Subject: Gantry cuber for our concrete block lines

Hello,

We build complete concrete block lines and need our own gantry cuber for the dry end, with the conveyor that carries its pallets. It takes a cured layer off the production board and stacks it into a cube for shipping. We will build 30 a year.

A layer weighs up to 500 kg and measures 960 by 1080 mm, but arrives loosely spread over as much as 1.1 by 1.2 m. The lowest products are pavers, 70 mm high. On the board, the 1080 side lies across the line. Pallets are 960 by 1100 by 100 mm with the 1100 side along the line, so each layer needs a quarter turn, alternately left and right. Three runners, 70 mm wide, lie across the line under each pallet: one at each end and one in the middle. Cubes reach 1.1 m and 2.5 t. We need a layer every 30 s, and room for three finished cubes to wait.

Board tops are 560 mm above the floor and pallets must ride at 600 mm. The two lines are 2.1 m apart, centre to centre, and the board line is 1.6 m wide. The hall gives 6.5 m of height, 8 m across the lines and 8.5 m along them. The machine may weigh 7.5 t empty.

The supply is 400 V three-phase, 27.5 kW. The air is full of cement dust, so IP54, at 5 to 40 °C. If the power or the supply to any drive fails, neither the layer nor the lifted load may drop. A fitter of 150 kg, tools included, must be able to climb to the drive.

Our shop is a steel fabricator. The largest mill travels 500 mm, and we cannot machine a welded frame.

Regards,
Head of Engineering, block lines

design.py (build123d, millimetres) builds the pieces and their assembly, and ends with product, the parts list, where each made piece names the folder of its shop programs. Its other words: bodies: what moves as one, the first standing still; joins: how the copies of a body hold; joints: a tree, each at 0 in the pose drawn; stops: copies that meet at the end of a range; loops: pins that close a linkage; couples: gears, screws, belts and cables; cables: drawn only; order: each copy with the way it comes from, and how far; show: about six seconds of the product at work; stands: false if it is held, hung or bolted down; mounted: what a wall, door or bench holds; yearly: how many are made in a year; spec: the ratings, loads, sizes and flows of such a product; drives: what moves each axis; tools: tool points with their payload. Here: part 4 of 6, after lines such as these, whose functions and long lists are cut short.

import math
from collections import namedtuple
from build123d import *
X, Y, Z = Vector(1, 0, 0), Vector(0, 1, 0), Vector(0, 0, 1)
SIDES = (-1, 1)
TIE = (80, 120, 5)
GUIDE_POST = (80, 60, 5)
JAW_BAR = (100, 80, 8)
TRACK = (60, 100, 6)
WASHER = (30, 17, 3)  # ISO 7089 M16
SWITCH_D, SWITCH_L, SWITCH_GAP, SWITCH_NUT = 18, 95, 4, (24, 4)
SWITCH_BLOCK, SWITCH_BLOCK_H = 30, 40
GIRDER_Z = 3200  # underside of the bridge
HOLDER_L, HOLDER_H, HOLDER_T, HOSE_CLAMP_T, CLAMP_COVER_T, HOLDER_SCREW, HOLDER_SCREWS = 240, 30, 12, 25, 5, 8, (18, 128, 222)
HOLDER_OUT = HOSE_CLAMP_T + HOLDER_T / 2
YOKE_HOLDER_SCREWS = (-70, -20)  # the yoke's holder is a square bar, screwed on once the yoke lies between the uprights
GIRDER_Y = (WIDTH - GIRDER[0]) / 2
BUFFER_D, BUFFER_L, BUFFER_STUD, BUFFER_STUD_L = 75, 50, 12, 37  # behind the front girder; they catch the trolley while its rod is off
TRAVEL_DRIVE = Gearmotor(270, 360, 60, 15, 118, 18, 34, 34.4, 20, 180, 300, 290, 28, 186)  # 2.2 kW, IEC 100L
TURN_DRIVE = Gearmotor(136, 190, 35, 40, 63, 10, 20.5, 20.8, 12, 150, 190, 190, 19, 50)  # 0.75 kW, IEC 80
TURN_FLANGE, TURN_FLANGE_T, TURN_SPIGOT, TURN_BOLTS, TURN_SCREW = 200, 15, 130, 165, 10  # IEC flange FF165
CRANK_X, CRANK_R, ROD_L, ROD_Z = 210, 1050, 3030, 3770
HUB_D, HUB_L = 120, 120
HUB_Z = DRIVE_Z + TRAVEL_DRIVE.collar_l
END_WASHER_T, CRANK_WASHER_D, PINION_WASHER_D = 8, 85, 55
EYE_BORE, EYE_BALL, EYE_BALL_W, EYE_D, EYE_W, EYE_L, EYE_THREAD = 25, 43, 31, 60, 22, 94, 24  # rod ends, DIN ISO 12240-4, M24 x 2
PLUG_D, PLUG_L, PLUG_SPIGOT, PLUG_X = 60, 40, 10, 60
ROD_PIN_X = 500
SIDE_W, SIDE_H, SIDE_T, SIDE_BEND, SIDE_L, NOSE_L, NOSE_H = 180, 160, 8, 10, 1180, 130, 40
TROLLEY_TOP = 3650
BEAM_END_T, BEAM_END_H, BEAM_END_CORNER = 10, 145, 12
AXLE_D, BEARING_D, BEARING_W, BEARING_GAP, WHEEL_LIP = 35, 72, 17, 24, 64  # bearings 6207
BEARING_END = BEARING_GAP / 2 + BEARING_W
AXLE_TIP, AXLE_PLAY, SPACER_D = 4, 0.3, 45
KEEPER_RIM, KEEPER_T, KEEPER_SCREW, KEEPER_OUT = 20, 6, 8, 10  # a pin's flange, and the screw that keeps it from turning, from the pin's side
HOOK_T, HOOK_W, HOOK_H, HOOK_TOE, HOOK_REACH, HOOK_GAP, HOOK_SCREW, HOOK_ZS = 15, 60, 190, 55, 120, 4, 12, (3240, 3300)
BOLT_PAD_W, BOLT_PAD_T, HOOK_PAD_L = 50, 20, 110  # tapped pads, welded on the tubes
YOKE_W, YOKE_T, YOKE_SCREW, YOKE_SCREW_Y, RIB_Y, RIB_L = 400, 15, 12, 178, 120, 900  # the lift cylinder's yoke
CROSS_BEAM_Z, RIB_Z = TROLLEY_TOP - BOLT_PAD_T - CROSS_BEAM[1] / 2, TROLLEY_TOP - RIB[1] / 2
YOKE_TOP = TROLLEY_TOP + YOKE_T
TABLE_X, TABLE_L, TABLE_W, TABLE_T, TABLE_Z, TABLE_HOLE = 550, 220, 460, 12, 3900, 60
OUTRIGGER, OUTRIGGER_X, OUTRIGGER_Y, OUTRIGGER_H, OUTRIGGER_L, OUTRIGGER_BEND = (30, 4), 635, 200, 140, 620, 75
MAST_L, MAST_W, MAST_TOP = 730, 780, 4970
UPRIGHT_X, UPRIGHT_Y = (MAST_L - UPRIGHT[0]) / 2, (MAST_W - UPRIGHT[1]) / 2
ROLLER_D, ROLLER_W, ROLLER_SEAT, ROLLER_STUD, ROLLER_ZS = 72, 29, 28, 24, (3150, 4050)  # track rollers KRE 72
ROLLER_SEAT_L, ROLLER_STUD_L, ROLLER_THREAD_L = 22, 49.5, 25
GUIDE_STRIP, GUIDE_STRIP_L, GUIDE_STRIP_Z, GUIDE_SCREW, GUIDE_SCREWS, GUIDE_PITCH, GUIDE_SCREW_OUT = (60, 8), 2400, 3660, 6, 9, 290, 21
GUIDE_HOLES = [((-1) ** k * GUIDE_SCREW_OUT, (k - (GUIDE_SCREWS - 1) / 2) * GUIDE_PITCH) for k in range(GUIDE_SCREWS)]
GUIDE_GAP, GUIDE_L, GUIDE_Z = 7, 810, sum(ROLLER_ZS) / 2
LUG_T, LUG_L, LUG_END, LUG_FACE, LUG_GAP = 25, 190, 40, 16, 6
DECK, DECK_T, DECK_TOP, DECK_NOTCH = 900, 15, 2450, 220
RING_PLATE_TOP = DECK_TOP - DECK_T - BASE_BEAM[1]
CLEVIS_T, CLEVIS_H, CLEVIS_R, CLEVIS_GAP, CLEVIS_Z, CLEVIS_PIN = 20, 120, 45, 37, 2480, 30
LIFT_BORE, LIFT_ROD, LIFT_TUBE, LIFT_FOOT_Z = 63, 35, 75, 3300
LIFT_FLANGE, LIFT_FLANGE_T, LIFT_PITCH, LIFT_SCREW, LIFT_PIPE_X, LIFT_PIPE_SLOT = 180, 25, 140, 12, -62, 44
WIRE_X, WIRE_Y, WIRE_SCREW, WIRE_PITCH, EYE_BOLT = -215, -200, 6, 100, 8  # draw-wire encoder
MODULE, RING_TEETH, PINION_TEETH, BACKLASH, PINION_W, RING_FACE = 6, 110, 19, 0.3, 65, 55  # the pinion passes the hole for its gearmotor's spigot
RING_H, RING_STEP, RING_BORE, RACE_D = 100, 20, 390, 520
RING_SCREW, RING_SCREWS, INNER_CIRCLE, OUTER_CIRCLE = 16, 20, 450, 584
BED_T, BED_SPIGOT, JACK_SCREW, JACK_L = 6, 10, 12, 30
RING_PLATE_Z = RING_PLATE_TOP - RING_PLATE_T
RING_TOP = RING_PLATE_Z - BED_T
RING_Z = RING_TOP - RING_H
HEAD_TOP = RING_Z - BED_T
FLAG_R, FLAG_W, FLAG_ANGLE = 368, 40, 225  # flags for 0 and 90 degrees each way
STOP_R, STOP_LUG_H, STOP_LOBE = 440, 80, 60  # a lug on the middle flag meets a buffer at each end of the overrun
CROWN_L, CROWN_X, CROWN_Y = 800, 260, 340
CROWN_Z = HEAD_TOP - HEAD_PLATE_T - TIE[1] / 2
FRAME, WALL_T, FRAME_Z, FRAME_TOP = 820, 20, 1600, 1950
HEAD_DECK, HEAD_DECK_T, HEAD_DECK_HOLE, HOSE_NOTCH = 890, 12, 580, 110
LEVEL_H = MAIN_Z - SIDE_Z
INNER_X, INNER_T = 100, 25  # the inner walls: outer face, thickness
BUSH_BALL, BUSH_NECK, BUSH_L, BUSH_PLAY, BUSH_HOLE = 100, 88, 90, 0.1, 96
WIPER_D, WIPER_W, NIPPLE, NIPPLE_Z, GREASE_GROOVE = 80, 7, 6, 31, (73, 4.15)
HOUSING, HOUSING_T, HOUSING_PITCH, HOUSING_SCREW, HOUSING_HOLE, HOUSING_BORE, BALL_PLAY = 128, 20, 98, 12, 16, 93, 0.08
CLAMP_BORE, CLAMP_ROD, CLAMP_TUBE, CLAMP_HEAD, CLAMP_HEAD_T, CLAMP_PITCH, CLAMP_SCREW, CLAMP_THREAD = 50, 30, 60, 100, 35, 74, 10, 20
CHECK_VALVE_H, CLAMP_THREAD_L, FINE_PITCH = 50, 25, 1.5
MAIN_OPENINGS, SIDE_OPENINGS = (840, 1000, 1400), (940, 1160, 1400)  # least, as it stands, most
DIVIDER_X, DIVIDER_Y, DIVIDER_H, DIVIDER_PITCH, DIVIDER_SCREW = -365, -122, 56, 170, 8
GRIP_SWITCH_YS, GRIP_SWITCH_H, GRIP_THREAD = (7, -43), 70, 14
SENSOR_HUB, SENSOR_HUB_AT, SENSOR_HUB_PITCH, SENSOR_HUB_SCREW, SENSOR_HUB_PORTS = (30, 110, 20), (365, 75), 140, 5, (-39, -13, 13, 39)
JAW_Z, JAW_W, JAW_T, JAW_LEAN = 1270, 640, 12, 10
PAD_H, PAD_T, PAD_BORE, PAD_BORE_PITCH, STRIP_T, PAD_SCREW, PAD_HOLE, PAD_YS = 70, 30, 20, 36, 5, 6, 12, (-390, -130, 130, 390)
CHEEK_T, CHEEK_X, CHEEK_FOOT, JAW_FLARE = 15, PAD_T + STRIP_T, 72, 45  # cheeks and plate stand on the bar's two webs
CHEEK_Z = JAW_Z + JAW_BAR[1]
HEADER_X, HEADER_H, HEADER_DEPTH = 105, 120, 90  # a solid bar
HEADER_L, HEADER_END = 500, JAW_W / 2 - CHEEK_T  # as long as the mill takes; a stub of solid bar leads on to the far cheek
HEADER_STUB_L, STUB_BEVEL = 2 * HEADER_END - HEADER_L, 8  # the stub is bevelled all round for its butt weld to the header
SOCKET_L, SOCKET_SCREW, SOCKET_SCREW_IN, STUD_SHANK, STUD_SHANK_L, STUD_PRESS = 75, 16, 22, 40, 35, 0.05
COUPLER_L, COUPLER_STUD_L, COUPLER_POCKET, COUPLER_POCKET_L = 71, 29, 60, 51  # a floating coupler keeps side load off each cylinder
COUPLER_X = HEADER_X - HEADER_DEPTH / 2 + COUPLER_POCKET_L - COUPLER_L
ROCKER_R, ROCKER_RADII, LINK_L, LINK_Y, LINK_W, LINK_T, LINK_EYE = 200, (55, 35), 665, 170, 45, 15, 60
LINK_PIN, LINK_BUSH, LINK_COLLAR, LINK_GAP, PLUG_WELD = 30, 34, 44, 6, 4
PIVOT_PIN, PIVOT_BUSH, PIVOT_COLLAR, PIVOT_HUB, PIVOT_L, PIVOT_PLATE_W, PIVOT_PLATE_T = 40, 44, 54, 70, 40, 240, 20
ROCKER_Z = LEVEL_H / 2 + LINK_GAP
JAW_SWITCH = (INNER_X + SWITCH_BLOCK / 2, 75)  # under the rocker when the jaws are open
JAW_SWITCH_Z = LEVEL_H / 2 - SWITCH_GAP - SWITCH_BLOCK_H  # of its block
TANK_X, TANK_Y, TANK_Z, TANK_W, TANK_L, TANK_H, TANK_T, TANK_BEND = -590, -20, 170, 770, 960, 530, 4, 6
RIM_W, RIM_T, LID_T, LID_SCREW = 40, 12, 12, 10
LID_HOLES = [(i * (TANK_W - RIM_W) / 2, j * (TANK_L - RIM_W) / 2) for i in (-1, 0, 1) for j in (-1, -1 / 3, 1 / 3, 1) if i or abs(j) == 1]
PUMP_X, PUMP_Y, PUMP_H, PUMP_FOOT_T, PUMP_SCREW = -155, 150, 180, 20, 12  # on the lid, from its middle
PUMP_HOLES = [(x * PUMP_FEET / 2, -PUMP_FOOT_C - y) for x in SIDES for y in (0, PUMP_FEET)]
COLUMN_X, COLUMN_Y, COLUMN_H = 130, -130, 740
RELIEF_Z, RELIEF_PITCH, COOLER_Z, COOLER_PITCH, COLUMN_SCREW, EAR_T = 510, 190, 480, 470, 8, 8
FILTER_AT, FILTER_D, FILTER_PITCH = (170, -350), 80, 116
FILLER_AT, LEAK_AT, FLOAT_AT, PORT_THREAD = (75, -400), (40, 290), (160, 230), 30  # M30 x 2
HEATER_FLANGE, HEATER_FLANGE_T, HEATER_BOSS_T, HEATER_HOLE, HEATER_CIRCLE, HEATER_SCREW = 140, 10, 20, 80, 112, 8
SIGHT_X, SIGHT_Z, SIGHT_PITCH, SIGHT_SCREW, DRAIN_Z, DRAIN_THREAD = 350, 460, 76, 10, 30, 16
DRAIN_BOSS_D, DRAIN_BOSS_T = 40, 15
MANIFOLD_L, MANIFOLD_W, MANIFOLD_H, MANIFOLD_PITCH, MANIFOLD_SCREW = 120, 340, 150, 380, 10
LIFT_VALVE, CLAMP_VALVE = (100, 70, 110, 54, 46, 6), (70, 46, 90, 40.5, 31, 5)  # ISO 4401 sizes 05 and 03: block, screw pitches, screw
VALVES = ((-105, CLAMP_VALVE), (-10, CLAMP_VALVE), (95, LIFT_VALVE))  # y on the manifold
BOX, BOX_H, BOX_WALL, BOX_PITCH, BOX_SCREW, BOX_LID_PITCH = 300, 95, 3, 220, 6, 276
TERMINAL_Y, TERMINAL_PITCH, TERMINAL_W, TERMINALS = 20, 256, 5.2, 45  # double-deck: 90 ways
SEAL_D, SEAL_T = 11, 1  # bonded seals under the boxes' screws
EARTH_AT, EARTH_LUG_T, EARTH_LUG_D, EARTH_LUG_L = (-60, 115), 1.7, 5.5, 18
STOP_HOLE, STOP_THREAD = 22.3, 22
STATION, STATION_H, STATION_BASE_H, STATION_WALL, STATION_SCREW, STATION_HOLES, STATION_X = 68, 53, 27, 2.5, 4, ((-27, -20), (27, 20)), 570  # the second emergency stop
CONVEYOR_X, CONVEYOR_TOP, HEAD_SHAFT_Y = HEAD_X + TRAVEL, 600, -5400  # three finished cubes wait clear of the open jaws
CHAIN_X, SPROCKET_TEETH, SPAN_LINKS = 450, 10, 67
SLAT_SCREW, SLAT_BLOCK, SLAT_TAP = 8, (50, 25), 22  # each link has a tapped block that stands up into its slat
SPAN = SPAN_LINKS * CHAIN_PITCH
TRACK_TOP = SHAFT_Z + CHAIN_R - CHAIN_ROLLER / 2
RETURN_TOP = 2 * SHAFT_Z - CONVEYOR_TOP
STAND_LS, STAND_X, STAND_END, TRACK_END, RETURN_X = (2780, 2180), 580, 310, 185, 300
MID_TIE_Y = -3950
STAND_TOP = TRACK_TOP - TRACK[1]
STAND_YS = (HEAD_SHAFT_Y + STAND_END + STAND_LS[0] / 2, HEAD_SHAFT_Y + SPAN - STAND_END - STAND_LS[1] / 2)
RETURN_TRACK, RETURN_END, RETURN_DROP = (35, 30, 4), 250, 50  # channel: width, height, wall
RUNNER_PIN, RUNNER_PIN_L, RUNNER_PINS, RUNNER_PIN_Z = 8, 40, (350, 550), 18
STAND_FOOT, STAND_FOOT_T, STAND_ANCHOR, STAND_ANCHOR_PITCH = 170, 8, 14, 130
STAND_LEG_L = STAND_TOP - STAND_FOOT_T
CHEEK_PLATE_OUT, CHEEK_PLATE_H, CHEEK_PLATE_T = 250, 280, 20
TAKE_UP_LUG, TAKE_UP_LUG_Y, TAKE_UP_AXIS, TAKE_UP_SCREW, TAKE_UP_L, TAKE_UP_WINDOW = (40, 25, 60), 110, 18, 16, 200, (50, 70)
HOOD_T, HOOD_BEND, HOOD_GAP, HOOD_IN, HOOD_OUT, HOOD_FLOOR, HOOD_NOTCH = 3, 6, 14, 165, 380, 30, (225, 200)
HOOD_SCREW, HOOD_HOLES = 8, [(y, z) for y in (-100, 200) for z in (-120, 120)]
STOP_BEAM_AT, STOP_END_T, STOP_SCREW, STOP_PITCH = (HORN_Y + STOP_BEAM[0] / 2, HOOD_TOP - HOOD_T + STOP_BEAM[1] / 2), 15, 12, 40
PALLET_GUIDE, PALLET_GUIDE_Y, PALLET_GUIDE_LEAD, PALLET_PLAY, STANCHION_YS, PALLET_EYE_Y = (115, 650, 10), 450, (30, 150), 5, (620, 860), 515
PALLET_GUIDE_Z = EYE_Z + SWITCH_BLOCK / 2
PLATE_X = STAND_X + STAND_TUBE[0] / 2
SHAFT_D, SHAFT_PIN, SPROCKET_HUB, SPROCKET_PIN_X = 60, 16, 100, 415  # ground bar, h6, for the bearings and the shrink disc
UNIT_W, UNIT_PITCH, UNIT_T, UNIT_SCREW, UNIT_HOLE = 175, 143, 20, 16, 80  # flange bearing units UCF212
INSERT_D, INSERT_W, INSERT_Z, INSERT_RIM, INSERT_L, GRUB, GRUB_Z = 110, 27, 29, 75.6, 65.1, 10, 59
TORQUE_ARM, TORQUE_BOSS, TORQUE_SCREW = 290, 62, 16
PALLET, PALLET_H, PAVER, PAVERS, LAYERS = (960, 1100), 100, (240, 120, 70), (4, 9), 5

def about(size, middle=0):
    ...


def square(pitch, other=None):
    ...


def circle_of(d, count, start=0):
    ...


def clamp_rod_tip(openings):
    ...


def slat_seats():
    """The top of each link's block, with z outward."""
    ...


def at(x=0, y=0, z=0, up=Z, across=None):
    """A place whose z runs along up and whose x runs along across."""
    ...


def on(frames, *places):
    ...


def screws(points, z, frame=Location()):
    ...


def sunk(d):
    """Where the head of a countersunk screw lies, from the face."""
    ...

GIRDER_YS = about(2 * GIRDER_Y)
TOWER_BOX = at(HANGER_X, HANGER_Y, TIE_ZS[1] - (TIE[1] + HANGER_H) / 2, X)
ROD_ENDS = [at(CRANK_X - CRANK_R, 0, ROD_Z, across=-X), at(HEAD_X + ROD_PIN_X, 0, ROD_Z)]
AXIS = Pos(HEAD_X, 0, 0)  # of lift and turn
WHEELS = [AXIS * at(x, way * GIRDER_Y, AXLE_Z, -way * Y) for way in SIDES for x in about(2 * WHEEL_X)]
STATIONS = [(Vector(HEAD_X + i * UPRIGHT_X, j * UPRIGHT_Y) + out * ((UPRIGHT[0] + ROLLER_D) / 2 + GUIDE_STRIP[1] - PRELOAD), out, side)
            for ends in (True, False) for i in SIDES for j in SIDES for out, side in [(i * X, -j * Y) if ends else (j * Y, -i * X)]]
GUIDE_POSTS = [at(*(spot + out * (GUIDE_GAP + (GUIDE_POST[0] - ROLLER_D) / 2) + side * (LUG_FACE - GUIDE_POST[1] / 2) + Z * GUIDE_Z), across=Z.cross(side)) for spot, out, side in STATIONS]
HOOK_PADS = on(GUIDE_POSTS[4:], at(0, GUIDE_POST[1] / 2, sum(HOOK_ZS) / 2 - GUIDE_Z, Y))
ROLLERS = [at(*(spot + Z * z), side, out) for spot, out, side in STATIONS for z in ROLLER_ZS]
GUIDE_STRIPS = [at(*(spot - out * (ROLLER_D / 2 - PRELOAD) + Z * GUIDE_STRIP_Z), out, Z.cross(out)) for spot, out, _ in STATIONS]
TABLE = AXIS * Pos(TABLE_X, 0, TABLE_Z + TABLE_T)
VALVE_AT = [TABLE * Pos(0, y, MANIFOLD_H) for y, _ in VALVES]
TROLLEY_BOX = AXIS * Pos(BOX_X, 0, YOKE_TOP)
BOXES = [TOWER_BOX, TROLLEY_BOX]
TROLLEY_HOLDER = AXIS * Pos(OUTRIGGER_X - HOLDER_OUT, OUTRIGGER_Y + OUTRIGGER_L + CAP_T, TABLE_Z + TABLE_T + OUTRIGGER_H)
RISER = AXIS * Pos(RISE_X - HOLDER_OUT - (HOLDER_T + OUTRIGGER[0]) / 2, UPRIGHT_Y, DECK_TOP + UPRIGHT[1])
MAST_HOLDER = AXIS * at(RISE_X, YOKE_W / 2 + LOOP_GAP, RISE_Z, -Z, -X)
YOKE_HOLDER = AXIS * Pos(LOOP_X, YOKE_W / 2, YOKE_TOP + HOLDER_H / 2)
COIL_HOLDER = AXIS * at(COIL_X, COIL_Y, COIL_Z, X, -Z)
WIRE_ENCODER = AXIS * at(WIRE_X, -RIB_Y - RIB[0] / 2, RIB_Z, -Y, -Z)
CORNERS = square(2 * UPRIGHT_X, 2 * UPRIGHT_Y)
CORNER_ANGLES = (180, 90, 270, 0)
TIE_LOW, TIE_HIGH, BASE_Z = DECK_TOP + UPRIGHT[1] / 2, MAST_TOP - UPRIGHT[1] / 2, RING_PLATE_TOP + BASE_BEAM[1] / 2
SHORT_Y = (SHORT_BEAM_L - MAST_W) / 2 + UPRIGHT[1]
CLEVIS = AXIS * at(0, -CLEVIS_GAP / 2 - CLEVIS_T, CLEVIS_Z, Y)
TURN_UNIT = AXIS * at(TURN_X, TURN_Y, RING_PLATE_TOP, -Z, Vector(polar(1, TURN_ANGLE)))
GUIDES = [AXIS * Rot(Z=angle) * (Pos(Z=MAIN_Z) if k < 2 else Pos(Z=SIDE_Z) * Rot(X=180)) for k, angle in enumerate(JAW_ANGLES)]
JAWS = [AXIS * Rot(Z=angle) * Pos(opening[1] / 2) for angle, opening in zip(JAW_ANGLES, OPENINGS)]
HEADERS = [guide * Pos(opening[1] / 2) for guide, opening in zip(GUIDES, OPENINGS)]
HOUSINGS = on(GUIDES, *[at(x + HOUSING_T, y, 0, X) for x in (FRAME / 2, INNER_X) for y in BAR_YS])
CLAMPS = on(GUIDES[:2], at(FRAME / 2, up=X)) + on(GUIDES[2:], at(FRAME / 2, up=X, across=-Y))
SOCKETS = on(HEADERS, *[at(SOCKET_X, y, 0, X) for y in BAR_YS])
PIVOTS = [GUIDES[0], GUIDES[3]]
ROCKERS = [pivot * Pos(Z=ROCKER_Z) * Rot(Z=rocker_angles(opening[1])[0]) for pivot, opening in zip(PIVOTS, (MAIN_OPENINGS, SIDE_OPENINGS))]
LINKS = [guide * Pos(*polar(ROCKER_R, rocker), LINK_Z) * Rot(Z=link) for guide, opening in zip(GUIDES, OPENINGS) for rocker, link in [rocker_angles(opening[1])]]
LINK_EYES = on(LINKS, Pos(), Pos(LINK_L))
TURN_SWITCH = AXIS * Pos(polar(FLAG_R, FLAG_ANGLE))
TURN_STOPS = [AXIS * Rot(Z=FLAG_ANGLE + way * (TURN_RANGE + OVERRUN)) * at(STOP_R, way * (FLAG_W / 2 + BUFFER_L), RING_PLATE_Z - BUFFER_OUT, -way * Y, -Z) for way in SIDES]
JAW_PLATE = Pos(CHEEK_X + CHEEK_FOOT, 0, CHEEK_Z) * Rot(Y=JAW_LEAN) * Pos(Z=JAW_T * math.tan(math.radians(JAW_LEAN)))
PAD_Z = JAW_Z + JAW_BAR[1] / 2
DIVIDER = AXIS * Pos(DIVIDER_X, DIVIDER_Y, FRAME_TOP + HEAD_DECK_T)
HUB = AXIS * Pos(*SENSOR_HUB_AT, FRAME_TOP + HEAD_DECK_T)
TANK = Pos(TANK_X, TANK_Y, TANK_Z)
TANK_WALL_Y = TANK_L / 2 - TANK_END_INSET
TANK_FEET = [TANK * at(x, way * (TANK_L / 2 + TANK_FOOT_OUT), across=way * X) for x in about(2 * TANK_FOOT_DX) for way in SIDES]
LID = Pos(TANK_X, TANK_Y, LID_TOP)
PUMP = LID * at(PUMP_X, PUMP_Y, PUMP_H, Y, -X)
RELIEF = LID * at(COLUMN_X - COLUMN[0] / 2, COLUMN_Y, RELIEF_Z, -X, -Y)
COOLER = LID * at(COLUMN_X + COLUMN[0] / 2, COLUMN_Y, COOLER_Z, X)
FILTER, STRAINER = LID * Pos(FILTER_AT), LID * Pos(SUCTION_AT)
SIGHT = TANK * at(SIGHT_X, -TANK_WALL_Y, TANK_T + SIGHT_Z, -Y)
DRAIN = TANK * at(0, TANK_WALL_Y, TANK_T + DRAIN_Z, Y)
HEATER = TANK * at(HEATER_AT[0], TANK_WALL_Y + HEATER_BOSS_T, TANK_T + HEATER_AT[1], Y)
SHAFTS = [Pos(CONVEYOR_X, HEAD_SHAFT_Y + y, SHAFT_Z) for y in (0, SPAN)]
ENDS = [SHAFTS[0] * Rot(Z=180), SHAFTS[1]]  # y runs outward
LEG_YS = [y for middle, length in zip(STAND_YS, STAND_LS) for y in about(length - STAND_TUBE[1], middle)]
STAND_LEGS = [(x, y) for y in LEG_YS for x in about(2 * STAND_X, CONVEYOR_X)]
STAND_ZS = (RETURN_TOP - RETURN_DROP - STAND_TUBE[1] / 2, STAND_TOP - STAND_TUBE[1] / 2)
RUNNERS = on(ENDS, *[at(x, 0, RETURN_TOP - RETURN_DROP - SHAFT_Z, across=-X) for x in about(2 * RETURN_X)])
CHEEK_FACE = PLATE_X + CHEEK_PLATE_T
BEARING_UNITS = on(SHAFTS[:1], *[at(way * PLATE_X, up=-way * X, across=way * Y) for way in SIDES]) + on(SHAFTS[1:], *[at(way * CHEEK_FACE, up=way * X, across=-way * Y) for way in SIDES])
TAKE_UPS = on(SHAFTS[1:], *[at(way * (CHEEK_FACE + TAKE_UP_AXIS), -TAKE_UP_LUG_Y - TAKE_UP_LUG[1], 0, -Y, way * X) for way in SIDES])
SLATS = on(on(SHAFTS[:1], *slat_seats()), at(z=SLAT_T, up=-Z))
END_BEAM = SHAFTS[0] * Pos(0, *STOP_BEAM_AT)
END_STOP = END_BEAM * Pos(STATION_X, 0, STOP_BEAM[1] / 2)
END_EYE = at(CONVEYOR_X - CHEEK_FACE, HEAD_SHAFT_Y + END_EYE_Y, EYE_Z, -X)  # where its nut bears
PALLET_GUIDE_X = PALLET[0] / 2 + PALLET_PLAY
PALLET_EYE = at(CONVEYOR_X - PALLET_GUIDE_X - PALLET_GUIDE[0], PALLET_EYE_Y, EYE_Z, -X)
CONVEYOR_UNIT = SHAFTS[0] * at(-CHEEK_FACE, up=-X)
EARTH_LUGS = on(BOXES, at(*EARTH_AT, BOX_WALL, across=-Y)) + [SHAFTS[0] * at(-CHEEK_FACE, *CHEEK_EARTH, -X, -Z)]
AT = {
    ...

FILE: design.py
    "Crank pin": [ROD_ENDS[0] * Pos(Z=-EYE_BALL_W / 2)],
    "Crank washer": [Pos(CRANK_X, 0, HUB_Z + HUB_L)],
    "Crank bolt": [Pos(CRANK_X, 0, HUB_Z + HUB_L + END_WASHER_T)],
    "Rod tube": [ROD_ENDS[0] * at(PLUG_X + PLUG_L, up=X)],
    "Rod sleeve": [ROD_ENDS[0] * at(PLUG_X + PLUG_L, up=X)],
    "Rod plug": on(ROD_ENDS, at(PLUG_X, up=X)),
    "Rod lock nut": on(ROD_ENDS, at(PLUG_X, up=-X)),
    "Rod end": ROD_ENDS,
    "Rod end ball": ROD_ENDS,
    "Rod pin nut": on(ROD_ENDS, Pos(Z=EYE_BALL_W / 2)),
    "Side beam": [AXIS * Pos(0, y, TROLLEY_TOP) for y in GIRDER_YS],
    "Beam end": screws(square(SIDE_L - BEAM_END_T, 2 * GIRDER_Y), TROLLEY_TOP - SIDE_T, AXIS),
    "Cross beam": [AXIS * Pos(x, 0, CROSS_BEAM_Z) for x in about(2 * ROD_PIN_X)],
    "Yoke seat": [AXIS * Pos(x, 0, TROLLEY_TOP - BOLT_PAD_T) for x in about(2 * ROD_PIN_X)],
    "Guide post": GUIDE_POSTS,
    "Hook pad": HOOK_PADS,
    "Roller lug": [at(*(spot + side * (LUG_FACE + LUG_T / 2) + Z * z), out.cross(Z * way), out) for spot, out, side in STATIONS for z, way in zip(ROLLER_ZS, (1, -1))],
    "Roller stud": ROLLERS,
    "Guide roller": ROLLERS,
    "Roller nut": on(ROLLERS, Pos(Z=LUG_FACE + LUG_T)),
    "Hold down hook": [at(*(post * Pos(0, (GUIDE_POST[1] + HOOK_T) / 2 + BOLT_PAD_T, GIRDER_Z - HOOK_GAP - GUIDE_Z)).position, across=out) for post, (_, out, _) in zip(GUIDE_POSTS[4:], STATIONS[4:])],
    "Hook bolt": on(HOOK_PADS, *screws([(0, y) for y in about(HOOK_ZS[1] - HOOK_ZS[0])], BOLT_PAD_T + HOOK_T)),
    "Wheel": WHEELS[:2],
    "Plain wheel": WHEELS[2:],
    "Wheel bearing inner ring": on(WHEELS, Pos(Z=-BEARING_END), Pos(Z=BEARING_GAP / 2)),
    "Wheel bearing outer ring": on(WHEELS, Pos(Z=-BEARING_END), Pos(Z=BEARING_GAP / 2)),
    "Bearing spacer": on(WHEELS, Pos(Z=-BEARING_GAP / 2)),
    "Wheel circlip": on(WHEELS, Pos(Z=BEARING_END)),
    "Axle spacer": on(WHEELS, at(z=-BEARING_END, up=-Z), Pos(Z=BEARING_END)),
    "Axle": on(WHEELS, Pos(Z=-SIDE_W / 2)),
    "Axle screw": on(WHEELS, at(AXLE_D / 2 + KEEPER_OUT, 0, -SIDE_W / 2 - KEEPER_T, -Z)),
    "Yoke plate": [AXIS * Pos(Z=TROLLEY_TOP)],
    "Yoke rib": [AXIS * at(0, way * RIB_Y, RIB_Z, across=-way * X) for way in SIDES],
    "Yoke bolt": screws(square(2 * ROD_PIN_X, 2 * YOKE_SCREW_Y), YOKE_TOP, AXIS),
    "Trolley pin": [ROD_ENDS[1] * Pos(Z=-EYE_BALL_W / 2)],
    "Table leg": [AXIS * Pos(ROD_PIN_X, y, (YOKE_TOP + TABLE_Z) / 2) for y in about(2 * RIB_Y)],
    "Valve table": [TABLE * Pos(Z=-TABLE_T)],
    "Outrigger": [AXIS * Pos(OUTRIGGER_X, OUTRIGGER_Y, TABLE_Z + TABLE_T)],
    "Outrigger cap": [TROLLEY_HOLDER * at(HOLDER_OUT, up=-Y)],
    "Trolley hose holder": [TROLLEY_HOLDER],
    "Yoke hose holder": [YOKE_HOLDER],
    "Yoke holder screw": screws([(HOSE_CLAMP_T + HOLDER_H / 2, y) for y in YOKE_HOLDER_SCREWS], HOLDER_H / 2, YOKE_HOLDER),
    "Manifold": [TABLE],
    "Manifold screw": screws([(0, y) for y in about(MANIFOLD_PITCH)], EAR_T, TABLE),
    "Clamp valve": VALVE_AT[:2],
    "Clamp valve screw": on(VALVE_AT[:2], *screws(square(*CLAMP_VALVE[3:5]), CLAMP_VALVE[2])),
    "Lift valve": VALVE_AT[2:],
    "Lift valve screw": screws(square(*LIFT_VALVE[3:5]), LIFT_VALVE[2], VALVE_AT[2]),
    "Lift barrel": [AXIS * Pos(Z=LIFT_FOOT_Z)],
    "Lift rod": [AXIS * Pos(Z=LIFT_FOOT_Z)],
    "Lift bolt": screws(square(LIFT_PITCH), YOKE_TOP + LIFT_FLANGE_T, AXIS),
    "Wire encoder": [WIRE_ENCODER],
    "Wire encoder screw": screws([(0, y) for y in about(WIRE_PITCH)], EAR_T, WIRE_ENCODER),
    "Trolley box": [TROLLEY_BOX],
    "Junction box": [TOWER_BOX],
    "Box seal": on(BOXES, *screws(square(BOX_PITCH), BOX_WALL)),
    "Box screw": on(BOXES, *screws(square(BOX_PITCH), BOX_WALL + SEAL_T)),
    "Earth lug": EARTH_LUGS,
    "Earth screw": on(EARTH_LUGS, Pos(Z=EARTH_LUG_T)),
    "Terminal row": on(BOXES, Pos(0, TERMINAL_Y, 18)),
    "Terminal screw": on(BOXES, *screws([(x, TERMINAL_Y) for x in about(TERMINAL_PITCH)], 20)),
    "Tower box lid": [TOWER_BOX * Pos(Z=BOX_H)],
    "Trolley box lid": [TROLLEY_BOX * Pos(Z=BOX_H)],
    "Box lid screw": on(BOXES, *screws(square(BOX_LID_PITCH), BOX_H + BOX_WALL)),
    "Stop button": [TOWER_BOX * Pos(0, BOX / 3, BOX_H + BOX_WALL)],
    "Stop button nut": [TOWER_BOX * at(0, BOX / 3, BOX_H, -Z)],
    "Upright": [AXIS * Pos(x, y, (DECK_TOP + MAST_TOP) / 2) * Rot(Z=angle) for (x, y), angle in zip(CORNERS, CORNER_ANGLES)],
    "Guide strip": GUIDE_STRIPS,
    "Guide strip screw": on(GUIDE_STRIPS, *screws(GUIDE_HOLES, sunk(GUIDE_SCREW))),
    "Upright cap": screws(CORNERS, MAST_TOP, AXIS),
    "Mast front tie": [AXIS * Pos(0, y, z) for z in (TIE_LOW, TIE_HIGH) for y in about(2 * UPRIGHT_Y)],
    "Mast side tie": [AXIS * Pos(way * UPRIGHT_X, 0, z) for way, z in ((-1, TIE_LOW), (-1, TIE_HIGH), (1, TIE_HIGH))],
    "Mast short tie": [AXIS * Pos(UPRIGHT_X, SHORT_Y, TIE_LOW)],
    "Hose riser": [RISER],
    "Mast hose holder": [MAST_HOLDER],
    "Coil hose holder": [COIL_HOLDER],
    "Mast deck": [AXIS * Pos(Z=DECK_TOP)],
    "Base front beam": [AXIS * Pos(0, y, BASE_Z) for y in about(2 * UPRIGHT_Y)],
    "Base side beam": [AXIS * Pos(-UPRIGHT_X, 0, BASE_Z)],
    "Base short beam": [AXIS * Pos(UPRIGHT_X, SHORT_Y, BASE_Z)],
    "Ring plate": [AXIS * Pos(Z=RING_PLATE_TOP)],
    "Turn buffer block": TURN_STOPS,
    "Turn buffer": TURN_STOPS,
    "Upper jack screw": screws(circle_of(INNER_CIRCLE, 4, 45), RING_TOP + JACK_L, AXIS),
    "Upper bed": [AXIS * at(z=RING_PLATE_Z, up=-Z)],
    "Clevis plate": [AXIS * Pos(0, y, CLEVIS_Z) for y in about(CLEVIS_GAP + CLEVIS_T)],
    "Clevis pin": [CLEVIS],
    "Clevis screw": [CLEVIS * at(CLEVIS_PIN / 2 + KEEPER_OUT, 0, -KEEPER_T, -Z)],
    "Eye bolt": [AXIS * Pos(WIRE_X, WIRE_Y, RING_PLATE_TOP)],
    "Turn switch": [TURN_SWITCH * Pos(Z=HEAD_TOP + SWITCH_GAP)],
    "Turn switch nut": [TURN_SWITCH * at(z=RING_PLATE_Z - SWITCH_BLOCK_H, up=-Z)],
    **{f"Turn {part}": [TURN_UNIT] for part in ("gear case", "output shaft", "stator", "rotor", "brake", "encoder", "cowl")},
    "Turn drive screw": [TURN_UNIT * at(x, y, -TURN_FLANGE_T, -Z) for x, y in circle_of(TURN_BOLTS, 4, 45)],
    "Pinion": [TURN_UNIT * Pos(Z=TURN_DRIVE.collar_l)],
    "Pinion washer": [TURN_UNIT * Pos(Z=TURN_DRIVE.collar_l + PINION_W)],
    "Pinion bolt": [TURN_UNIT * Pos(Z=TURN_DRIVE.collar_l + PINION_W + END_WASHER_T)],
    "Slewing inner ring": [AXIS * Pos(Z=RING_Z)],
    "Slewing gear ring": [AXIS * Pos(Z=RING_Z)],
    "Inner ring screw": screws(circle_of(INNER_CIRCLE, RING_SCREWS), RING_PLATE_TOP, AXIS),
    "Gear ring screw": screws(circle_of(OUTER_CIRCLE, RING_SCREWS), RING_TOP - RING_STEP, AXIS),
    "Lower jack screw": [AXIS * at(x, y, RING_Z - JACK_L, -Z) for x, y in circle_of(OUTER_CIRCLE, 4, 45)],
    "Lower bed": [AXIS * Pos(Z=HEAD_TOP)],
    "Head plate": [AXIS * Pos(Z=HEAD_TOP)],
    "Stop lug": [AXIS * Rot(Z=FLAG_ANGLE) * Pos(STOP_R, 0, HEAD_TOP)],

    "Crown beam": [AXIS * Pos(0, y, CROWN_Z) for y in about(2 * CROWN_Y)],
    "Crown tie": [AXIS * Pos(x, 0, CROWN_Z) for x in about(2 * CROWN_X)],
    "Crown post": screws(square(2 * CROWN_X, 2 * CROWN_Y), (FRAME_TOP + HEAD_DECK_T + CROWN_Z - TIE[1] / 2) / 2, AXIS),
    "Head deck": [AXIS * Pos(Z=FRAME_TOP)],
    "Main wall": on(GUIDES[:2], Pos(FRAME / 2)),
    "Side wall": on(GUIDES[2:], Pos(FRAME / 2)),
    "Inner wall": on(GUIDES, Pos(INNER_X)),
    "Pivot plate": on(PIVOTS, Pos(Z=LEVEL_H / 2)),
    "Pivot stud": on(PIVOTS, Pos(Z=LEVEL_H / 2)),
    "Switch block": on(PIVOTS, Pos(*JAW_SWITCH, JAW_SWITCH_Z)) + [TURN_SWITCH * Pos(Z=RING_PLATE_Z - SWITCH_BLOCK_H), PALLET_EYE * Pos(Z=-SWITCH_BLOCK_H)],
    "Bush housing": on(HOUSINGS, Pos(), at(up=-Z)),
    "Guide bush": HOUSINGS,
    "Wiper": on(HOUSINGS, *[at(z=way * (BUSH_L / 2 - WIPER_W), up=way * Z) for way in SIDES]),
    "Grease nipple": on(HOUSINGS, at(0, BUSH_NECK / 2, NIPPLE_Z, Y)),
    "Housing screw": on(HOUSINGS, *screws(square(HOUSING_PITCH), HOUSING_T)),
    "Main barrel": CLAMPS[:2],
    "Main rod": CLAMPS[:2],
    "Side barrel": CLAMPS[2:],
    "Side rod": CLAMPS[2:],
    "Clamp screw": on(CLAMPS, *screws(square(CLAMP_PITCH), CLAMP_HEAD_T - 12)),
    "Jaw switch": on(PIVOTS, at(*JAW_SWITCH, ROCKER_Z - SWITCH_GAP, -Z)),
    "Jaw switch nut": on(PIVOTS, at(*JAW_SWITCH, JAW_SWITCH_Z, -Z)),
    "Divider": [DIVIDER],
    "Divider screw": screws([(0, y) for y in about(DIVIDER_PITCH)], EAR_T, DIVIDER),
    "Grip switch": screws([(0, y) for y in GRIP_SWITCH_YS], DIVIDER_H, DIVIDER),
    "Sensor hub": [HUB],
    "Sensor hub screw": screws([(0, y) for y in about(SENSOR_HUB_PITCH)], EAR_T, HUB),
    "Rocker": ROCKERS,
    "Rocker hub": ROCKERS,
    "Rocker bush": ROCKERS,
    "Rocker circlip": on(ROCKERS, Pos(Z=PIVOT_L + AXLE_PLAY)),
    "Rocker stud": on(LINKS, Pos(Z=-LINK_GAP)),
    "Link": LINKS,
    "Link eye": LINK_EYES,
    "Link bush": LINK_EYES,
    "Link circlip": on(LINK_EYES, Pos(Z=LINK_T + AXLE_PLAY)),
    "Main jaw bar": on(JAWS[:2], Pos(PAD_T + STRIP_T + JAW_BAR[0] / 2, 0, PAD_Z)),
    "Side jaw bar": on(JAWS[2:], Pos(PAD_T + STRIP_T + JAW_BAR[0] / 2, 0, PAD_Z)),
    "Main cheek": on(JAWS[:2], *[Pos(CHEEK_X, y, CHEEK_Z) for y in about(JAW_W - CHEEK_T)]),
    "Side cheek": on(JAWS[2:], *[Pos(CHEEK_X, y, CHEEK_Z) for y in about(JAW_W - CHEEK_T)]),
    "Main jaw plate": on(JAWS[:2], JAW_PLATE),
    "Side jaw plate": on(JAWS[2:], JAW_PLATE),
    "Jaw header": on(HEADERS, Pos(HEADER_X)),
    "Header stub": on(HEADERS, Pos(HEADER_X, HEADER_STUB_L / 2 - HEADER_END)),
    "Jaw stud": on(HEADERS, Pos(HEADER_X, LINK_Y, HEADER_H / 2)),
    "Guide bar": SOCKETS,
    "Socket screw": on(SOCKETS, at(0, HEADER_H / 2, -SOCKET_SCREW_IN, Y)),
    "Rod coupler": on(HEADERS, at(COUPLER_X, up=X)),
    "Pad": on(JAWS[:2], Pos(Z=PAD_Z)),
    "Side pad": on(JAWS[2:], Pos(Z=PAD_Z)),
    "Pad strip": on(JAWS[:2], Pos(PAD_T, 0, PAD_Z)),
    "Side pad strip": on(JAWS[2:], Pos(PAD_T, 0, PAD_Z)),
    "Pad screw": on(JAWS, *[at(PAD_T, y, PAD_Z, -X) for y in PAD_YS]),
    "Tank shell": [TANK],
    "Tank front": [TANK * Pos(0, TANK_T / 2 - TANK_WALL_Y, TANK_T)],
    "Tank back": [TANK * Pos(0, TANK_WALL_Y - TANK_T / 2, TANK_T)],
    "Tank baffle": [TANK * Pos(Z=TANK_T)],
    "Tank foot": TANK_FEET,
    "Tank bolt": TANK_FEET,
    "Tank rim": [TANK * Pos(Z=TANK_H)],
    "Tank gasket": [TANK * Pos(Z=TANK_H + RIM_T)],
    "Tank lid": [LID],
    "Lid bolt": screws(LID_HOLES, 0, LID),
    "Sight glass": [SIGHT],
    "Sight glass bolt": screws([(0, y) for y in about(SIGHT_PITCH)], 16, SIGHT),
    "Sight glass nut": on([SIGHT], *[at(0, y, -TANK_T, -Z) for y in about(SIGHT_PITCH)]),
    "Drain boss": [DRAIN],
    "Drain plug": [DRAIN * Pos(Z=DRAIN_BOSS_T)],
    "Valve column": [LID * Pos(COLUMN_X, COLUMN_Y, COLUMN_H / 2)],
    "Column cap": [LID * Pos(COLUMN_X, COLUMN_Y, COLUMN_H)],
    "Motor pump": [PUMP],
    "Pump rotor": [PUMP],
    "Pump bolt": screws([(PUMP_X + x, PUMP_Y + y) for x, y in PUMP_HOLES], PUMP_FOOT_T, LID),
    "Relief block": [RELIEF],
    "Oil cooler": [COOLER],
    "Return filter": [FILTER],
    "Suction strainer": [STRAINER],
    "Fitting screw": [frame * Pos(0, y, EAR_T) for frame, pitch in ((RELIEF, RELIEF_PITCH), (COOLER, COOLER_PITCH), (FILTER, FILTER_PITCH), (STRAINER, FILTER_PITCH)) for y in about(pitch)],
    "Filler": [LID * Pos(FILLER_AT)],
    "Leak oil pipe": [LID * Pos(LEAK_AT)],
    "Heater boss": [HEATER * Pos(Z=-HEATER_BOSS_T)],
    "Oil heater": [HEATER],
    "Heater screw": screws(circle_of(HEATER_CIRCLE, 4, 45), HEATER_FLANGE_T, HEATER),
    "Level switch": [LID * Pos(FLOAT_AT)],
    "Stand foot": screws(STAND_LEGS, 0),
    "Stand leg": screws(STAND_LEGS, STAND_FOOT_T + STAND_LEG_L / 2),
    "Stand cap": screws(STAND_LEGS, STAND_TOP),
    "Long stand rail": [Pos(x, STAND_YS[0], z) for x in about(2 * STAND_X, CONVEYOR_X) for z in STAND_ZS],
    "Stand rail": [Pos(x, STAND_YS[1], z) for x in about(2 * STAND_X, CONVEYOR_X) for z in STAND_ZS],
    "Stand tie": [Pos(CONVEYOR_X, y, z) for z in STAND_ZS for y in (*LEG_YS, MID_TIE_Y)],
    "Return track": [at(x, HEAD_SHAFT_Y + SPAN / 2, RETURN_TOP - RETURN_DROP, across=Y) for x in about(2 * RETURN_X, CONVEYOR_X)],
    "Return runner": RUNNERS,
    "Runner pin": on(RUNNERS, *[at(-RUNNER_PIN_L / 2, y, RUNNER_PIN_Z, X) for y in RUNNER_PINS]),
    "Chain track": [Pos(x, HEAD_SHAFT_Y + SPAN / 2, TRACK_TOP - TRACK[1] / 2) for x in about(2 * CHAIN_X, CONVEYOR_X)],
    "Head cheek": [SHAFTS[0] * Pos(x) for x in about(2 * PLATE_X + CHEEK_PLATE_T)],
    "Tail cheek": [SHAFTS[1] * Pos(x) for x in about(2 * PLATE_X + CHEEK_PLATE_T)],
    "Take-up lug": TAKE_UPS,
    "Take-up screw": on(TAKE_UPS, Pos(Z=TAKE_UP_L + UNIT_W / 2 - TAKE_UP_LUG_Y - TAKE_UP_LUG[1])),
    "Take-up nut": TAKE_UPS,
    "Bearing unit": BEARING_UNITS,
    "Insert outer ring": BEARING_UNITS,
    "Insert inner ring": BEARING_UNITS,
    "Grub screw": on(BEARING_UNITS, at(0, -SHAFT_D / 2 - GRUB, GRUB_Z, -Y)),
    "Unit washer": on(BEARING_UNITS, *[at(x, y, -CHEEK_PLATE_T, -Z) for x, y in square(UNIT_PITCH)]),
    "Unit bolt": on(BEARING_UNITS, *[at(x, y, -CHEEK_PLATE_T - WASHER[2], -Z) for x, y in square(UNIT_PITCH)]),
    "Unit nut": on(BEARING_UNITS, *screws(square(UNIT_PITCH), UNIT_T)),
    "Head shaft": SHAFTS[:1],
    "Tail shaft": SHAFTS[1:],
    "Sprocket": on(SHAFTS, *[at(way * CHAIN_X, across=way * X) for way in SIDES]),
    "Shaft pin": on(SHAFTS, *[Pos(x, 0, -SPROCKET_HUB / 2) for x in about(2 * SPROCKET_PIN_X)]),
    "Conveyor gearmotor": [CONVEYOR_UNIT],
    "Conveyor output": [CONVEYOR_UNIT],
    "Torque bolt": [CONVEYOR_UNIT * Pos(TORQUE_ARM, 0, TORQUE_BOSS)],
    "Chain": [SHAFTS[0] * Pos(x) for x in about(2 * CHAIN_X)],
    "Slat": SLATS,
    "Slat screw": on(SLATS, *[at(x, 0, -sunk(SLAT_SCREW), -Z) for x in about(2 * CHAIN_X)]),
    "Hood": ENDS,
    "Hood side": on(ENDS, *[Pos(x) for x in about(2 * CHEEK_FACE + HOOD_T)]),
    "Hood screw": on(ENDS, *[at(way * (CHEEK_FACE + HOOD_T), y, z, way * X) for way in SIDES for y, z in HOOD_HOLES]),
    "Stop beam": [END_BEAM],
    "Stop beam end": on([END_BEAM], *[at(way * PLATE_X, up=way * X) for way in SIDES]),
    "Stop beam screw": on([END_BEAM], *[at(way * CHEEK_FACE, y, 0, way * X) for way in SIDES for y in about(STOP_PITCH)]),
    "End stop base": [END_STOP],
    "End stop screw": screws(STATION_HOLES, STATION_WALL, END_STOP),
    "End stop button": [END_STOP],
    "Stanchion": [Pos(x, y, (STAND_TOP + PALLET_GUIDE_Z) / 2) for x in about(2 * STAND_X, CONVEYOR_X) for y in STANCHION_YS],
    "Pallet guide": [at(CONVEYOR_X + way * PALLET_GUIDE_X, PALLET_GUIDE_Y, PALLET_GUIDE_Z + PALLET_GUIDE[2] / 2, way * Z, way * X) for way in SIDES],
    "Photocell": on([PALLET_EYE, END_EYE], Pos(Z=-SWITCH_BLOCK_H - SWITCH_GAP)),
    "Photocell nut": [PALLET_EYE, END_EYE],
    "Pallet": [Pos(CONVEYOR_X, 0, CONVEYOR_TOP)],
    "Paver layer": [Pos(CONVEYOR_X, 0, CONVEYOR_TOP + PALLET_H + k * PAVER[2]) for k in range(LAYERS)],
}


def copies(name, piece):
    return [place * piece for place in AT[name]]


# ======== Materials and bought units ========

BLUE, YELLOW, MOTOR_BLUE, BLACK = "#2f86d6 paint", "#d39a24 paint", "#2a69ad paint", "black paint"
TRAVEL_GEARMOTOR = "helical gearbox 186:1, foot mounted, with brake motor 2.2 kW 400 V and encoder"
TURN_GEARMOTOR = "helical gearbox 50:1, flange mounted, with brake motor 0.75 kW 400 V and encoder"
CONVEYOR_GEARMOTOR = "bevel gearbox 200:1, hollow shaft 60 with shrink disc and torque arm, with brake motor 1.5 kW 400 V and encoder"
PUMP_SET = "motor 22 kW 400 V, IEC 180L, with bell housing and pressure-compensated axial piston pump, 0 to 65 l/min at 160 bar"
LIFT_CYLINDER = "hydraulic pull cylinder 63/35 x 1400, mid flange, eye end, cushioned, with breather, solenoid seat valve 24 V 30 W and pressure switch, 180 bar"
MAIN_CYLINDER = "hydraulic cylinder 50/30 x 280, head flange, cushioned, with pilot-operated check valves on its ports, 180 bar"
SIDE_CYLINDER = "hydraulic cylinder 50/30 x 230, head flange, cushioned, with pilot-operated check valves on its ports, 180 bar"
SLEWING_RING = "sealed crossed roller slewing bearing 390 x 672 x 100, external gear module 6, 110 teeth"
ROD_END = "rod end M24 x 2, male, right-hand, bore 25"
TRACK_ROLLER = "track roller bearing KRE 72 PP with eccentric stud"
WHEEL_BEARING = "ball bearing 6207-2RS C3"
STOP_BUTTON = "mushroom emergency stop 22 mm with fixing nut, latching, two break contacts 24 V"
END_STOP_STATION = "mushroom emergency stop in a box 68 x 68 with cable gland, latching, two break contacts 24 V"
EPOXY = "epoxy chocking resin, poured"
FLANGE_UNIT = "four-bolt flange ball bearing UCF212, bore 60, sealed"
SHARED = {f"{where} hose holder": "Hose holder" for where in ("Tower", "Trolley", "Mast", "Coil")} | {"Turn buffer block": "Buffer block"}


def female(d, pitch, start, length):
    return {"male": False, "d": d, "pitch": pitch, "from": list(start), "to": [*start[:2], start[2] + length]}


def male(*thread):
    return female(*thread) | {"male": True}


def shaft_thread(g, pitch):
    return female(g.tap, pitch, (0, 0, g.collar_l + g.shaft_l), -2.5 * g.tap)


def unit(name, material, finish, grams, threads=()):
    return {"bought": name, "material": material, "finish": finish, "grams": grams} | ({"threads": threads} if threads else {})


def made(material, finish, *names):
    return {name: {"folder": SHARED.get(name, name).lower().replace(" ", "_").replace("-", "_"), "material": material, "finish": finish} for name in names}


PORT = male(PORT_THREAD, 2, (0, 0, 0), -LID_T - 4)
SWITCH = unit("inductive proximity switch M18 x 1, range 8 mm, 24 V", "brass", "chrome", 90, [male(SWITCH_D, 1, (0, 0, 0), SWITCH_L - 15)])
LOCK_NUT = unit("sensor lock nut M18 x 1", "brass", "chrome", 8, [female(SWITCH_D, 1, (0, 0, 0), SWITCH_NUT[1])])
BUFFER = unit("rubber buffer 75 x 50 with stud M12", "rubber NR", "black rubber", 380, [male(BUFFER_STUD, 1.75, (0, 0, 0), -BUFFER_STUD_L)])
BOX_THREADS = [female(BOX_SCREW, 1, (x, y, BOX_H), -20) for x, y in square(BOX_LID_PITCH)] + [female(BOX_SCREW, 1, (x, TERMINAL_Y, 18), -15) for x in about(TERMINAL_PITCH)]
SLAT_THREADS = [{"male": False, "d": SLAT_SCREW, "pitch": 1.25, "from": seat.position, "to": (seat * Pos(Z=-SLAT_TAP)).position} for seat in slat_seats()]
BOUGHT = {
    "Hose clamp screw": {"bought": "ISO4762 M8x65"},
    "Seat screw": {"bought": "ISO4017 M16x25"},
    "Rail screw": {"bought": "ISO10642 M8x40"},
    "Buffer": BUFFER,
    "Deck grommet": unit("rubber grommet for a 36 mm hole, 36 x 28, 6 mm panel", "rubber NBR", "black rubber", 9) | {"flexible": True},
    "Grommet": unit("rubber grommet for a 36 mm hole, 36 x 28, 8 mm panel", "rubber NBR", "black rubber", 10) | {"flexible": True},
    "Travel switch": SWITCH,
    "Travel switch nut": LOCK_NUT,
    "Travel gear case": unit(TRAVEL_GEARMOTOR, "cast iron", MOTOR_BLUE, 62000),
    "Travel output shaft": unit(TRAVEL_GEARMOTOR, "steel", "steel", 26000, [shaft_thread(TRAVEL_DRIVE, 2.5)]),
    "Travel stator": unit(TRAVEL_GEARMOTOR, "aluminium", MOTOR_BLUE, 17000),
    "Travel rotor": unit(TRAVEL_GEARMOTOR, "steel", "steel", 8000),
    "Travel brake": unit(TRAVEL_GEARMOTOR, "steel", "blackened steel", 5000),
    "Travel encoder": unit(TRAVEL_GEARMOTOR, "aluminium", "aluminium", 400),
    "Travel cowl": unit(TRAVEL_GEARMOTOR, "steel", MOTOR_BLUE, 1500),
    "Drive bolt": {"bought": "ISO4017 M16x50"},
    "Crank bolt": {"bought": "ISO4017 M20x50"},
    "Rod lock nut": {"bought": "ISO4035 M24x2"},
    "Rod end": unit(ROD_END, "steel", "zinc steel", 480, [{"male": True, "d": EYE_THREAD, "pitch": 2, "from": [EYE_L, 0, 0], "to": [EYE_L - 57, 0, 0]}]),
    "Rod end ball": unit(ROD_END, "bearing steel", "chrome", 170),
    "Rod pin nut": {"bought": "ISO7040 M20"},
    "Roller stud": unit(TRACK_ROLLER, "bearing steel", "steel", 480, [male(ROLLER_STUD, 1.5, (0, 0, LUG_FACE + ROLLER_STUD_L), -ROLLER_THREAD_L)]),
    "Guide roller": unit(TRACK_ROLLER, "bearing steel", "blackened steel", 620),
    "Roller nut": {"bought": "ISO4035 M24x1.5"},
    "Hook bolt": {"bought": "ISO4017 M12x30"},
    "Wheel bearing inner ring": unit(WHEEL_BEARING, "bearing steel", "steel", 130),
    "Wheel bearing outer ring": unit(WHEEL_BEARING, "bearing steel", "steel", 160),
    "Wheel circlip": unit("bore circlip DIN 472 72 x 2.5, groove 75 x 2.65", "spring steel", "blackened steel", 20),
    "Axle screw": {"bought": "ISO4762 M8x16"},
    "Yoke bolt": {"bought": "ISO4017 M12x30"},
    "Yoke holder screw": {"bought": "ISO4762 M8x40"},
    "Manifold": unit("hydraulic manifold, three stations ISO 4401, 250 bar", "aluminium", BLACK, 16000, [female(v[5], {5: 0.8, 6: 1}[v[5]], (dx, y + dy, MANIFOLD_H), -16) for y, v in VALVES for dx, dy in square(*v[3:5])]),
    "Manifold screw": {"bought": "ISO4762 M10x20"},
    "Clamp valve": unit("hydraulic valve stack size 03: 4/3 solenoid valve 24 V 30 W, reducing valve, two adjustable flow regulators", "cast iron", BLACK, 4200),
    "Clamp valve screw": {"bought": "ISO4762 M5x100"},
    "Lift valve": unit("hydraulic three-way proportional valve size 05 with compensator, 24 V 40 W, 75 l/min", "cast iron", BLACK, 9000),
    "Lift valve screw": {"bought": "ISO4762 M6x120"},
    "Lift barrel": unit(LIFT_CYLINDER, "steel", YELLOW, 30000),
    "Lift rod": unit(LIFT_CYLINDER, "steel, hard chromed", "chrome", 15000),
    "Lift bolt": {"bought": "ISO4017 M12x40"},
    "Wire encoder": unit("absolute draw-wire encoder 2 m, 24 V", "aluminium", BLACK, 1100),
    "Wire encoder screw": {"bought": "ISO4762 M6x16"},
    "Trolley box": unit("steel enclosure 300 x 300 x 95 IP65 with 13 cable glands, M12 to M32", "steel", BLUE, 4500, BOX_THREADS),
    "Junction box": unit("steel enclosure 300 x 300 x 95 IP65 with 8 cable glands, M12 to M25", "steel", BLUE, 4500, BOX_THREADS),
    "Box seal": unit("sealing washer M6, steel with a rubber lip", "steel", "zinc steel", 0.5),
    "Box screw": {"bought": "ISO4762 M6x12"},
    "Earth lug": unit("bare ring terminal 6 mm2, M6", "copper, tinned", "tin", 2.1),
    "Earth screw": {"bought": "ISO4762 M6x12"},
    "Terminal row": unit("45 double-deck terminal blocks 2.5 mm2 on a 35 mm rail, with earth and screen terminals", "PA6", "grey plastic", 700),
    "Terminal screw": {"bought": "ISO4762 M6x10"},
    "Tower box lid": unit("enclosure lid 300 x 300 with seal and one 22 mm hole", "steel", BLUE, 1500),
    "Trolley box lid": unit("enclosure lid 300 x 300 with seal", "steel", BLUE, 1500),
    "Box lid screw": {"bought": "ISO4762 M6x12"},
    "Stop button": unit(STOP_BUTTON, "PA6", "red plastic", 56, [male(STOP_THREAD, 1.5, (0, 0, 0), -13)]),
    "Stop button nut": unit(STOP_BUTTON, "PA6", "grey plastic", 4, [female(STOP_THREAD, 1.5, (0, 0, 0), 6)]),
    "Guide strip screw": {"bought": "ISO10642 M6x16"},
    "Turn buffer": BUFFER,
    "Upper jack screw": {"bought": "ISO4026 M12x30"},
    "Upper bed": unit(EPOXY, "epoxy resin", "grey plastic", 950),
    "Clevis screw": {"bought": "ISO4762 M8x20"},
    "Eye bolt": unit("eye bolt DIN 580 M8", "steel", "zinc steel", 60, [male(EYE_BOLT, 1.25, (0, 0, 0), -13)]),
    "Turn switch": SWITCH,
    "Turn switch nut": LOCK_NUT,
    "Turn gear case": unit(TURN_GEARMOTOR, "cast iron", YELLOW, 9000),
    "Turn output shaft": unit(TURN_GEARMOTOR, "steel", "steel", 4000, [shaft_thread(TURN_DRIVE, 1.75)]),
    "Turn stator": unit(TURN_GEARMOTOR, "aluminium", YELLOW, 7500),
    "Turn rotor": unit(TURN_GEARMOTOR, "steel", "steel", 3500),
    "Turn brake": unit(TURN_GEARMOTOR, "steel", "blackened steel", 2200),
    "Turn encoder": unit(TURN_GEARMOTOR, "aluminium", "aluminium", 300),
    "Turn cowl": unit(TURN_GEARMOTOR, "steel", YELLOW, 800),
    "Turn drive screw": {"bought": "ISO4762 M10x30"},
    "Pinion bolt": {"bought": "ISO4017 M12x30"},
    "Slewing inner ring": unit(SLEWING_RING, "42CrMo4", "grey steel", 56000, [female(RING_SCREW, 2, (x, y, RING_H), -2 * RING_SCREW) for x, y in circle_of(INNER_CIRCLE, RING_SCREWS)]),
    "Slewing gear ring": unit(SLEWING_RING, "42CrMo4", "grey steel", 72000),
    "Inner ring screw": {"bought": "ISO4762 M16x50"},
    "Gear ring screw": {"bought": "ISO4762 M16x110"},
    "Lower jack screw": {"bought": "ISO4026 M12x30"},
    "Lower bed": unit(EPOXY, "epoxy resin", "grey plastic", 1350),
    "Wiper": unit("metal-cased rod wiper 70 x 80 x 7", "rubber NBR", "black rubber", 25),
    "Grease nipple": unit("straight grease nipple M6 x 1, cone head", "steel", "zinc steel", 3.1, [male(NIPPLE, 1, (0, 0, 0), -5.5)]),
    "Housing screw": unit("hex flange bolt M12 x 55, class 8.8, zinc plated, DIN 6921", "steel, class 8.8", "zinc steel", 68, [male(HOUSING_SCREW, 1.75, (0, 0, -3.5), -51.5)]),
    "Main barrel": unit(MAIN_CYLINDER, "steel", BLACK, 6000),
    "Main rod": unit(MAIN_CYLINDER, "steel, hard chromed", "chrome", 2600, [male(CLAMP_THREAD, FINE_PITCH, (0, 0, clamp_rod_tip(MAIN_OPENINGS)), CLAMP_THREAD_L)]),
    "Side barrel": unit(SIDE_CYLINDER, "steel", BLACK, 5700),
    "Side rod": unit(SIDE_CYLINDER, "steel, hard chromed", "chrome", 2600, [male(CLAMP_THREAD, FINE_PITCH, (0, 0, clamp_rod_tip(SIDE_OPENINGS)), CLAMP_THREAD_L)]),
    "Clamp screw": {"bought": "ISO4762 M10x35"},
    "Jaw switch": SWITCH,
    "Jaw switch nut": LOCK_NUT,
    "Divider": unit("hydraulic distributor block, four lines to eight, G3/8", "steel", BLACK, 3800, [female(GRIP_THREAD, FINE_PITCH, (0, y, DIVIDER_H), -16) for y in GRIP_SWITCH_YS]),
    "Divider screw": {"bought": "ISO4762 M8x20"},
    "Grip switch": unit("hydraulic pressure switch M14 x 1.5, adjustable 20 to 200 bar, 24 V", "stainless steel", "steel", 150, [male(GRIP_THREAD, FINE_PITCH, (0, 0, 0), -12)]),
    "Sensor hub": unit("sensor distributor IP67 with four M12 sockets and its cable, 24 V", "PA6", BLACK, 150),
    "Sensor hub screw": {"bought": "ISO4762 M5x16"},
    "Rocker bush": unit("wrapped bush 40 x 44 x 40, bronze and PTFE lined", "bronze", "bronze", 80),
    "Rocker circlip": unit("shaft circlip DIN 471 40 x 1.75, groove 37.5 x 1.85", "spring steel", "blackened steel", 6),
    "Link bush": unit("wrapped bush 30 x 34 x 15, bronze and PTFE lined", "bronze", "bronze", 23),
    "Link circlip": unit("shaft circlip DIN 471 30 x 1.5, groove 28.6 x 1.6", "spring steel", "blackened steel", 3.3),
    "Socket screw": {"bought": "ISO4762 M16x50"},
    "Rod coupler": unit("self-aligning rod coupler M20 x 1.5, floats 1.5 mm and 1 degree each way, 35 kN", "steel", "blackened steel", 700,
                        [female(CLAMP_THREAD, FINE_PITCH, (0, 0, 0), CLAMP_THREAD_L + 4), male(CLAMP_THREAD, FINE_PITCH, (0, 0, COUPLER_L), COUPLER_STUD_L)]),
    "Pad screw": {"bought": "ISO4762 M6x12"},
    "Tank bolt": {"bought": "ISO4017 M12x35"},
    "Lid bolt": {"bought": "ISO4017 M10x25"},
    "Sight glass": unit("oil level gauge 76 mm with seals", "aluminium", BLACK, 90),
    "Sight glass bolt": {"bought": "ISO4017 M10x30"},
    "Sight glass nut": {"bought": "ISO4032 M10"},
    "Drain plug": unit("screw plug DIN 910 M16 x 1.5 with seal", "steel", "zinc steel", 50, [male(DRAIN_THREAD, 1.5, (0, 0, 0), -12)]),
    "Motor pump": unit(PUMP_SET, "cast iron", MOTOR_BLUE, 160000),
    "Pump rotor": unit(PUMP_SET, "steel", "steel", 45000),
    "Pump bolt": {"bought": "ISO4017 M12x30"},
    "Relief block": unit("hydraulic safety valve 180 bar with a solenoid valve 24 V 30 W that shuts off and vents the line, and gauge", "cast iron", BLACK, 14000),
    "Oil cooler": unit("oil cooler 8 kW on stand-off feet, with fan 400 V 120 W", "aluminium", "dark grey paint", 18000),
    "Return filter": unit("tank-top return filter 100 l/min, 10 micron", "aluminium", "#b08d62 paint", 1600),
    "Suction strainer": unit("flanged suction pipe G1 1/4 with strainer, 100 l/min", "steel", "zinc steel", 2400),
    "Fitting screw": {"bought": "ISO4762 M8x16"},
    "Filler": unit("filler breather M30 x 2", "steel", "chrome", 300, [PORT]),
    "Leak oil pipe": unit("bulkhead fitting M30 x 2 with down pipe", "steel", "zinc steel", 500, [PORT]),
    "Oil heater": unit("flanged oil heater 76 x 440 with gasket, 400 V 1000 W, with thermostat and thermal fuse", "steel", "steel", 4500),
    "Heater screw": {"bought": "ISO4762 M8x25"},
    "Level switch": unit("oil level and temperature switch M30 x 2, 24 V", "brass", BLACK, 400, [PORT]),
    "Runner pin": unit("spring pin 8 x 40, slotted, heavy duty", "spring steel", "blackened steel", 9),
    "Take-up screw": {"bought": "ISO4017 M16x200"},
    "Take-up nut": {"bought": "ISO4032 M16"},
    "Bearing unit": unit(FLANGE_UNIT, "cast iron", BLUE, 3000),
    "Insert outer ring": unit(FLANGE_UNIT, "bearing steel", "steel", 825),
    "Insert inner ring": unit(FLANGE_UNIT, "bearing steel", "steel", 675, [{"male": False, "d": GRUB, "pitch": 1.5, "from": [0, -INSERT_RIM / 2, GRUB_Z], "to": [0, -SHAFT_D / 2, GRUB_Z]}]),
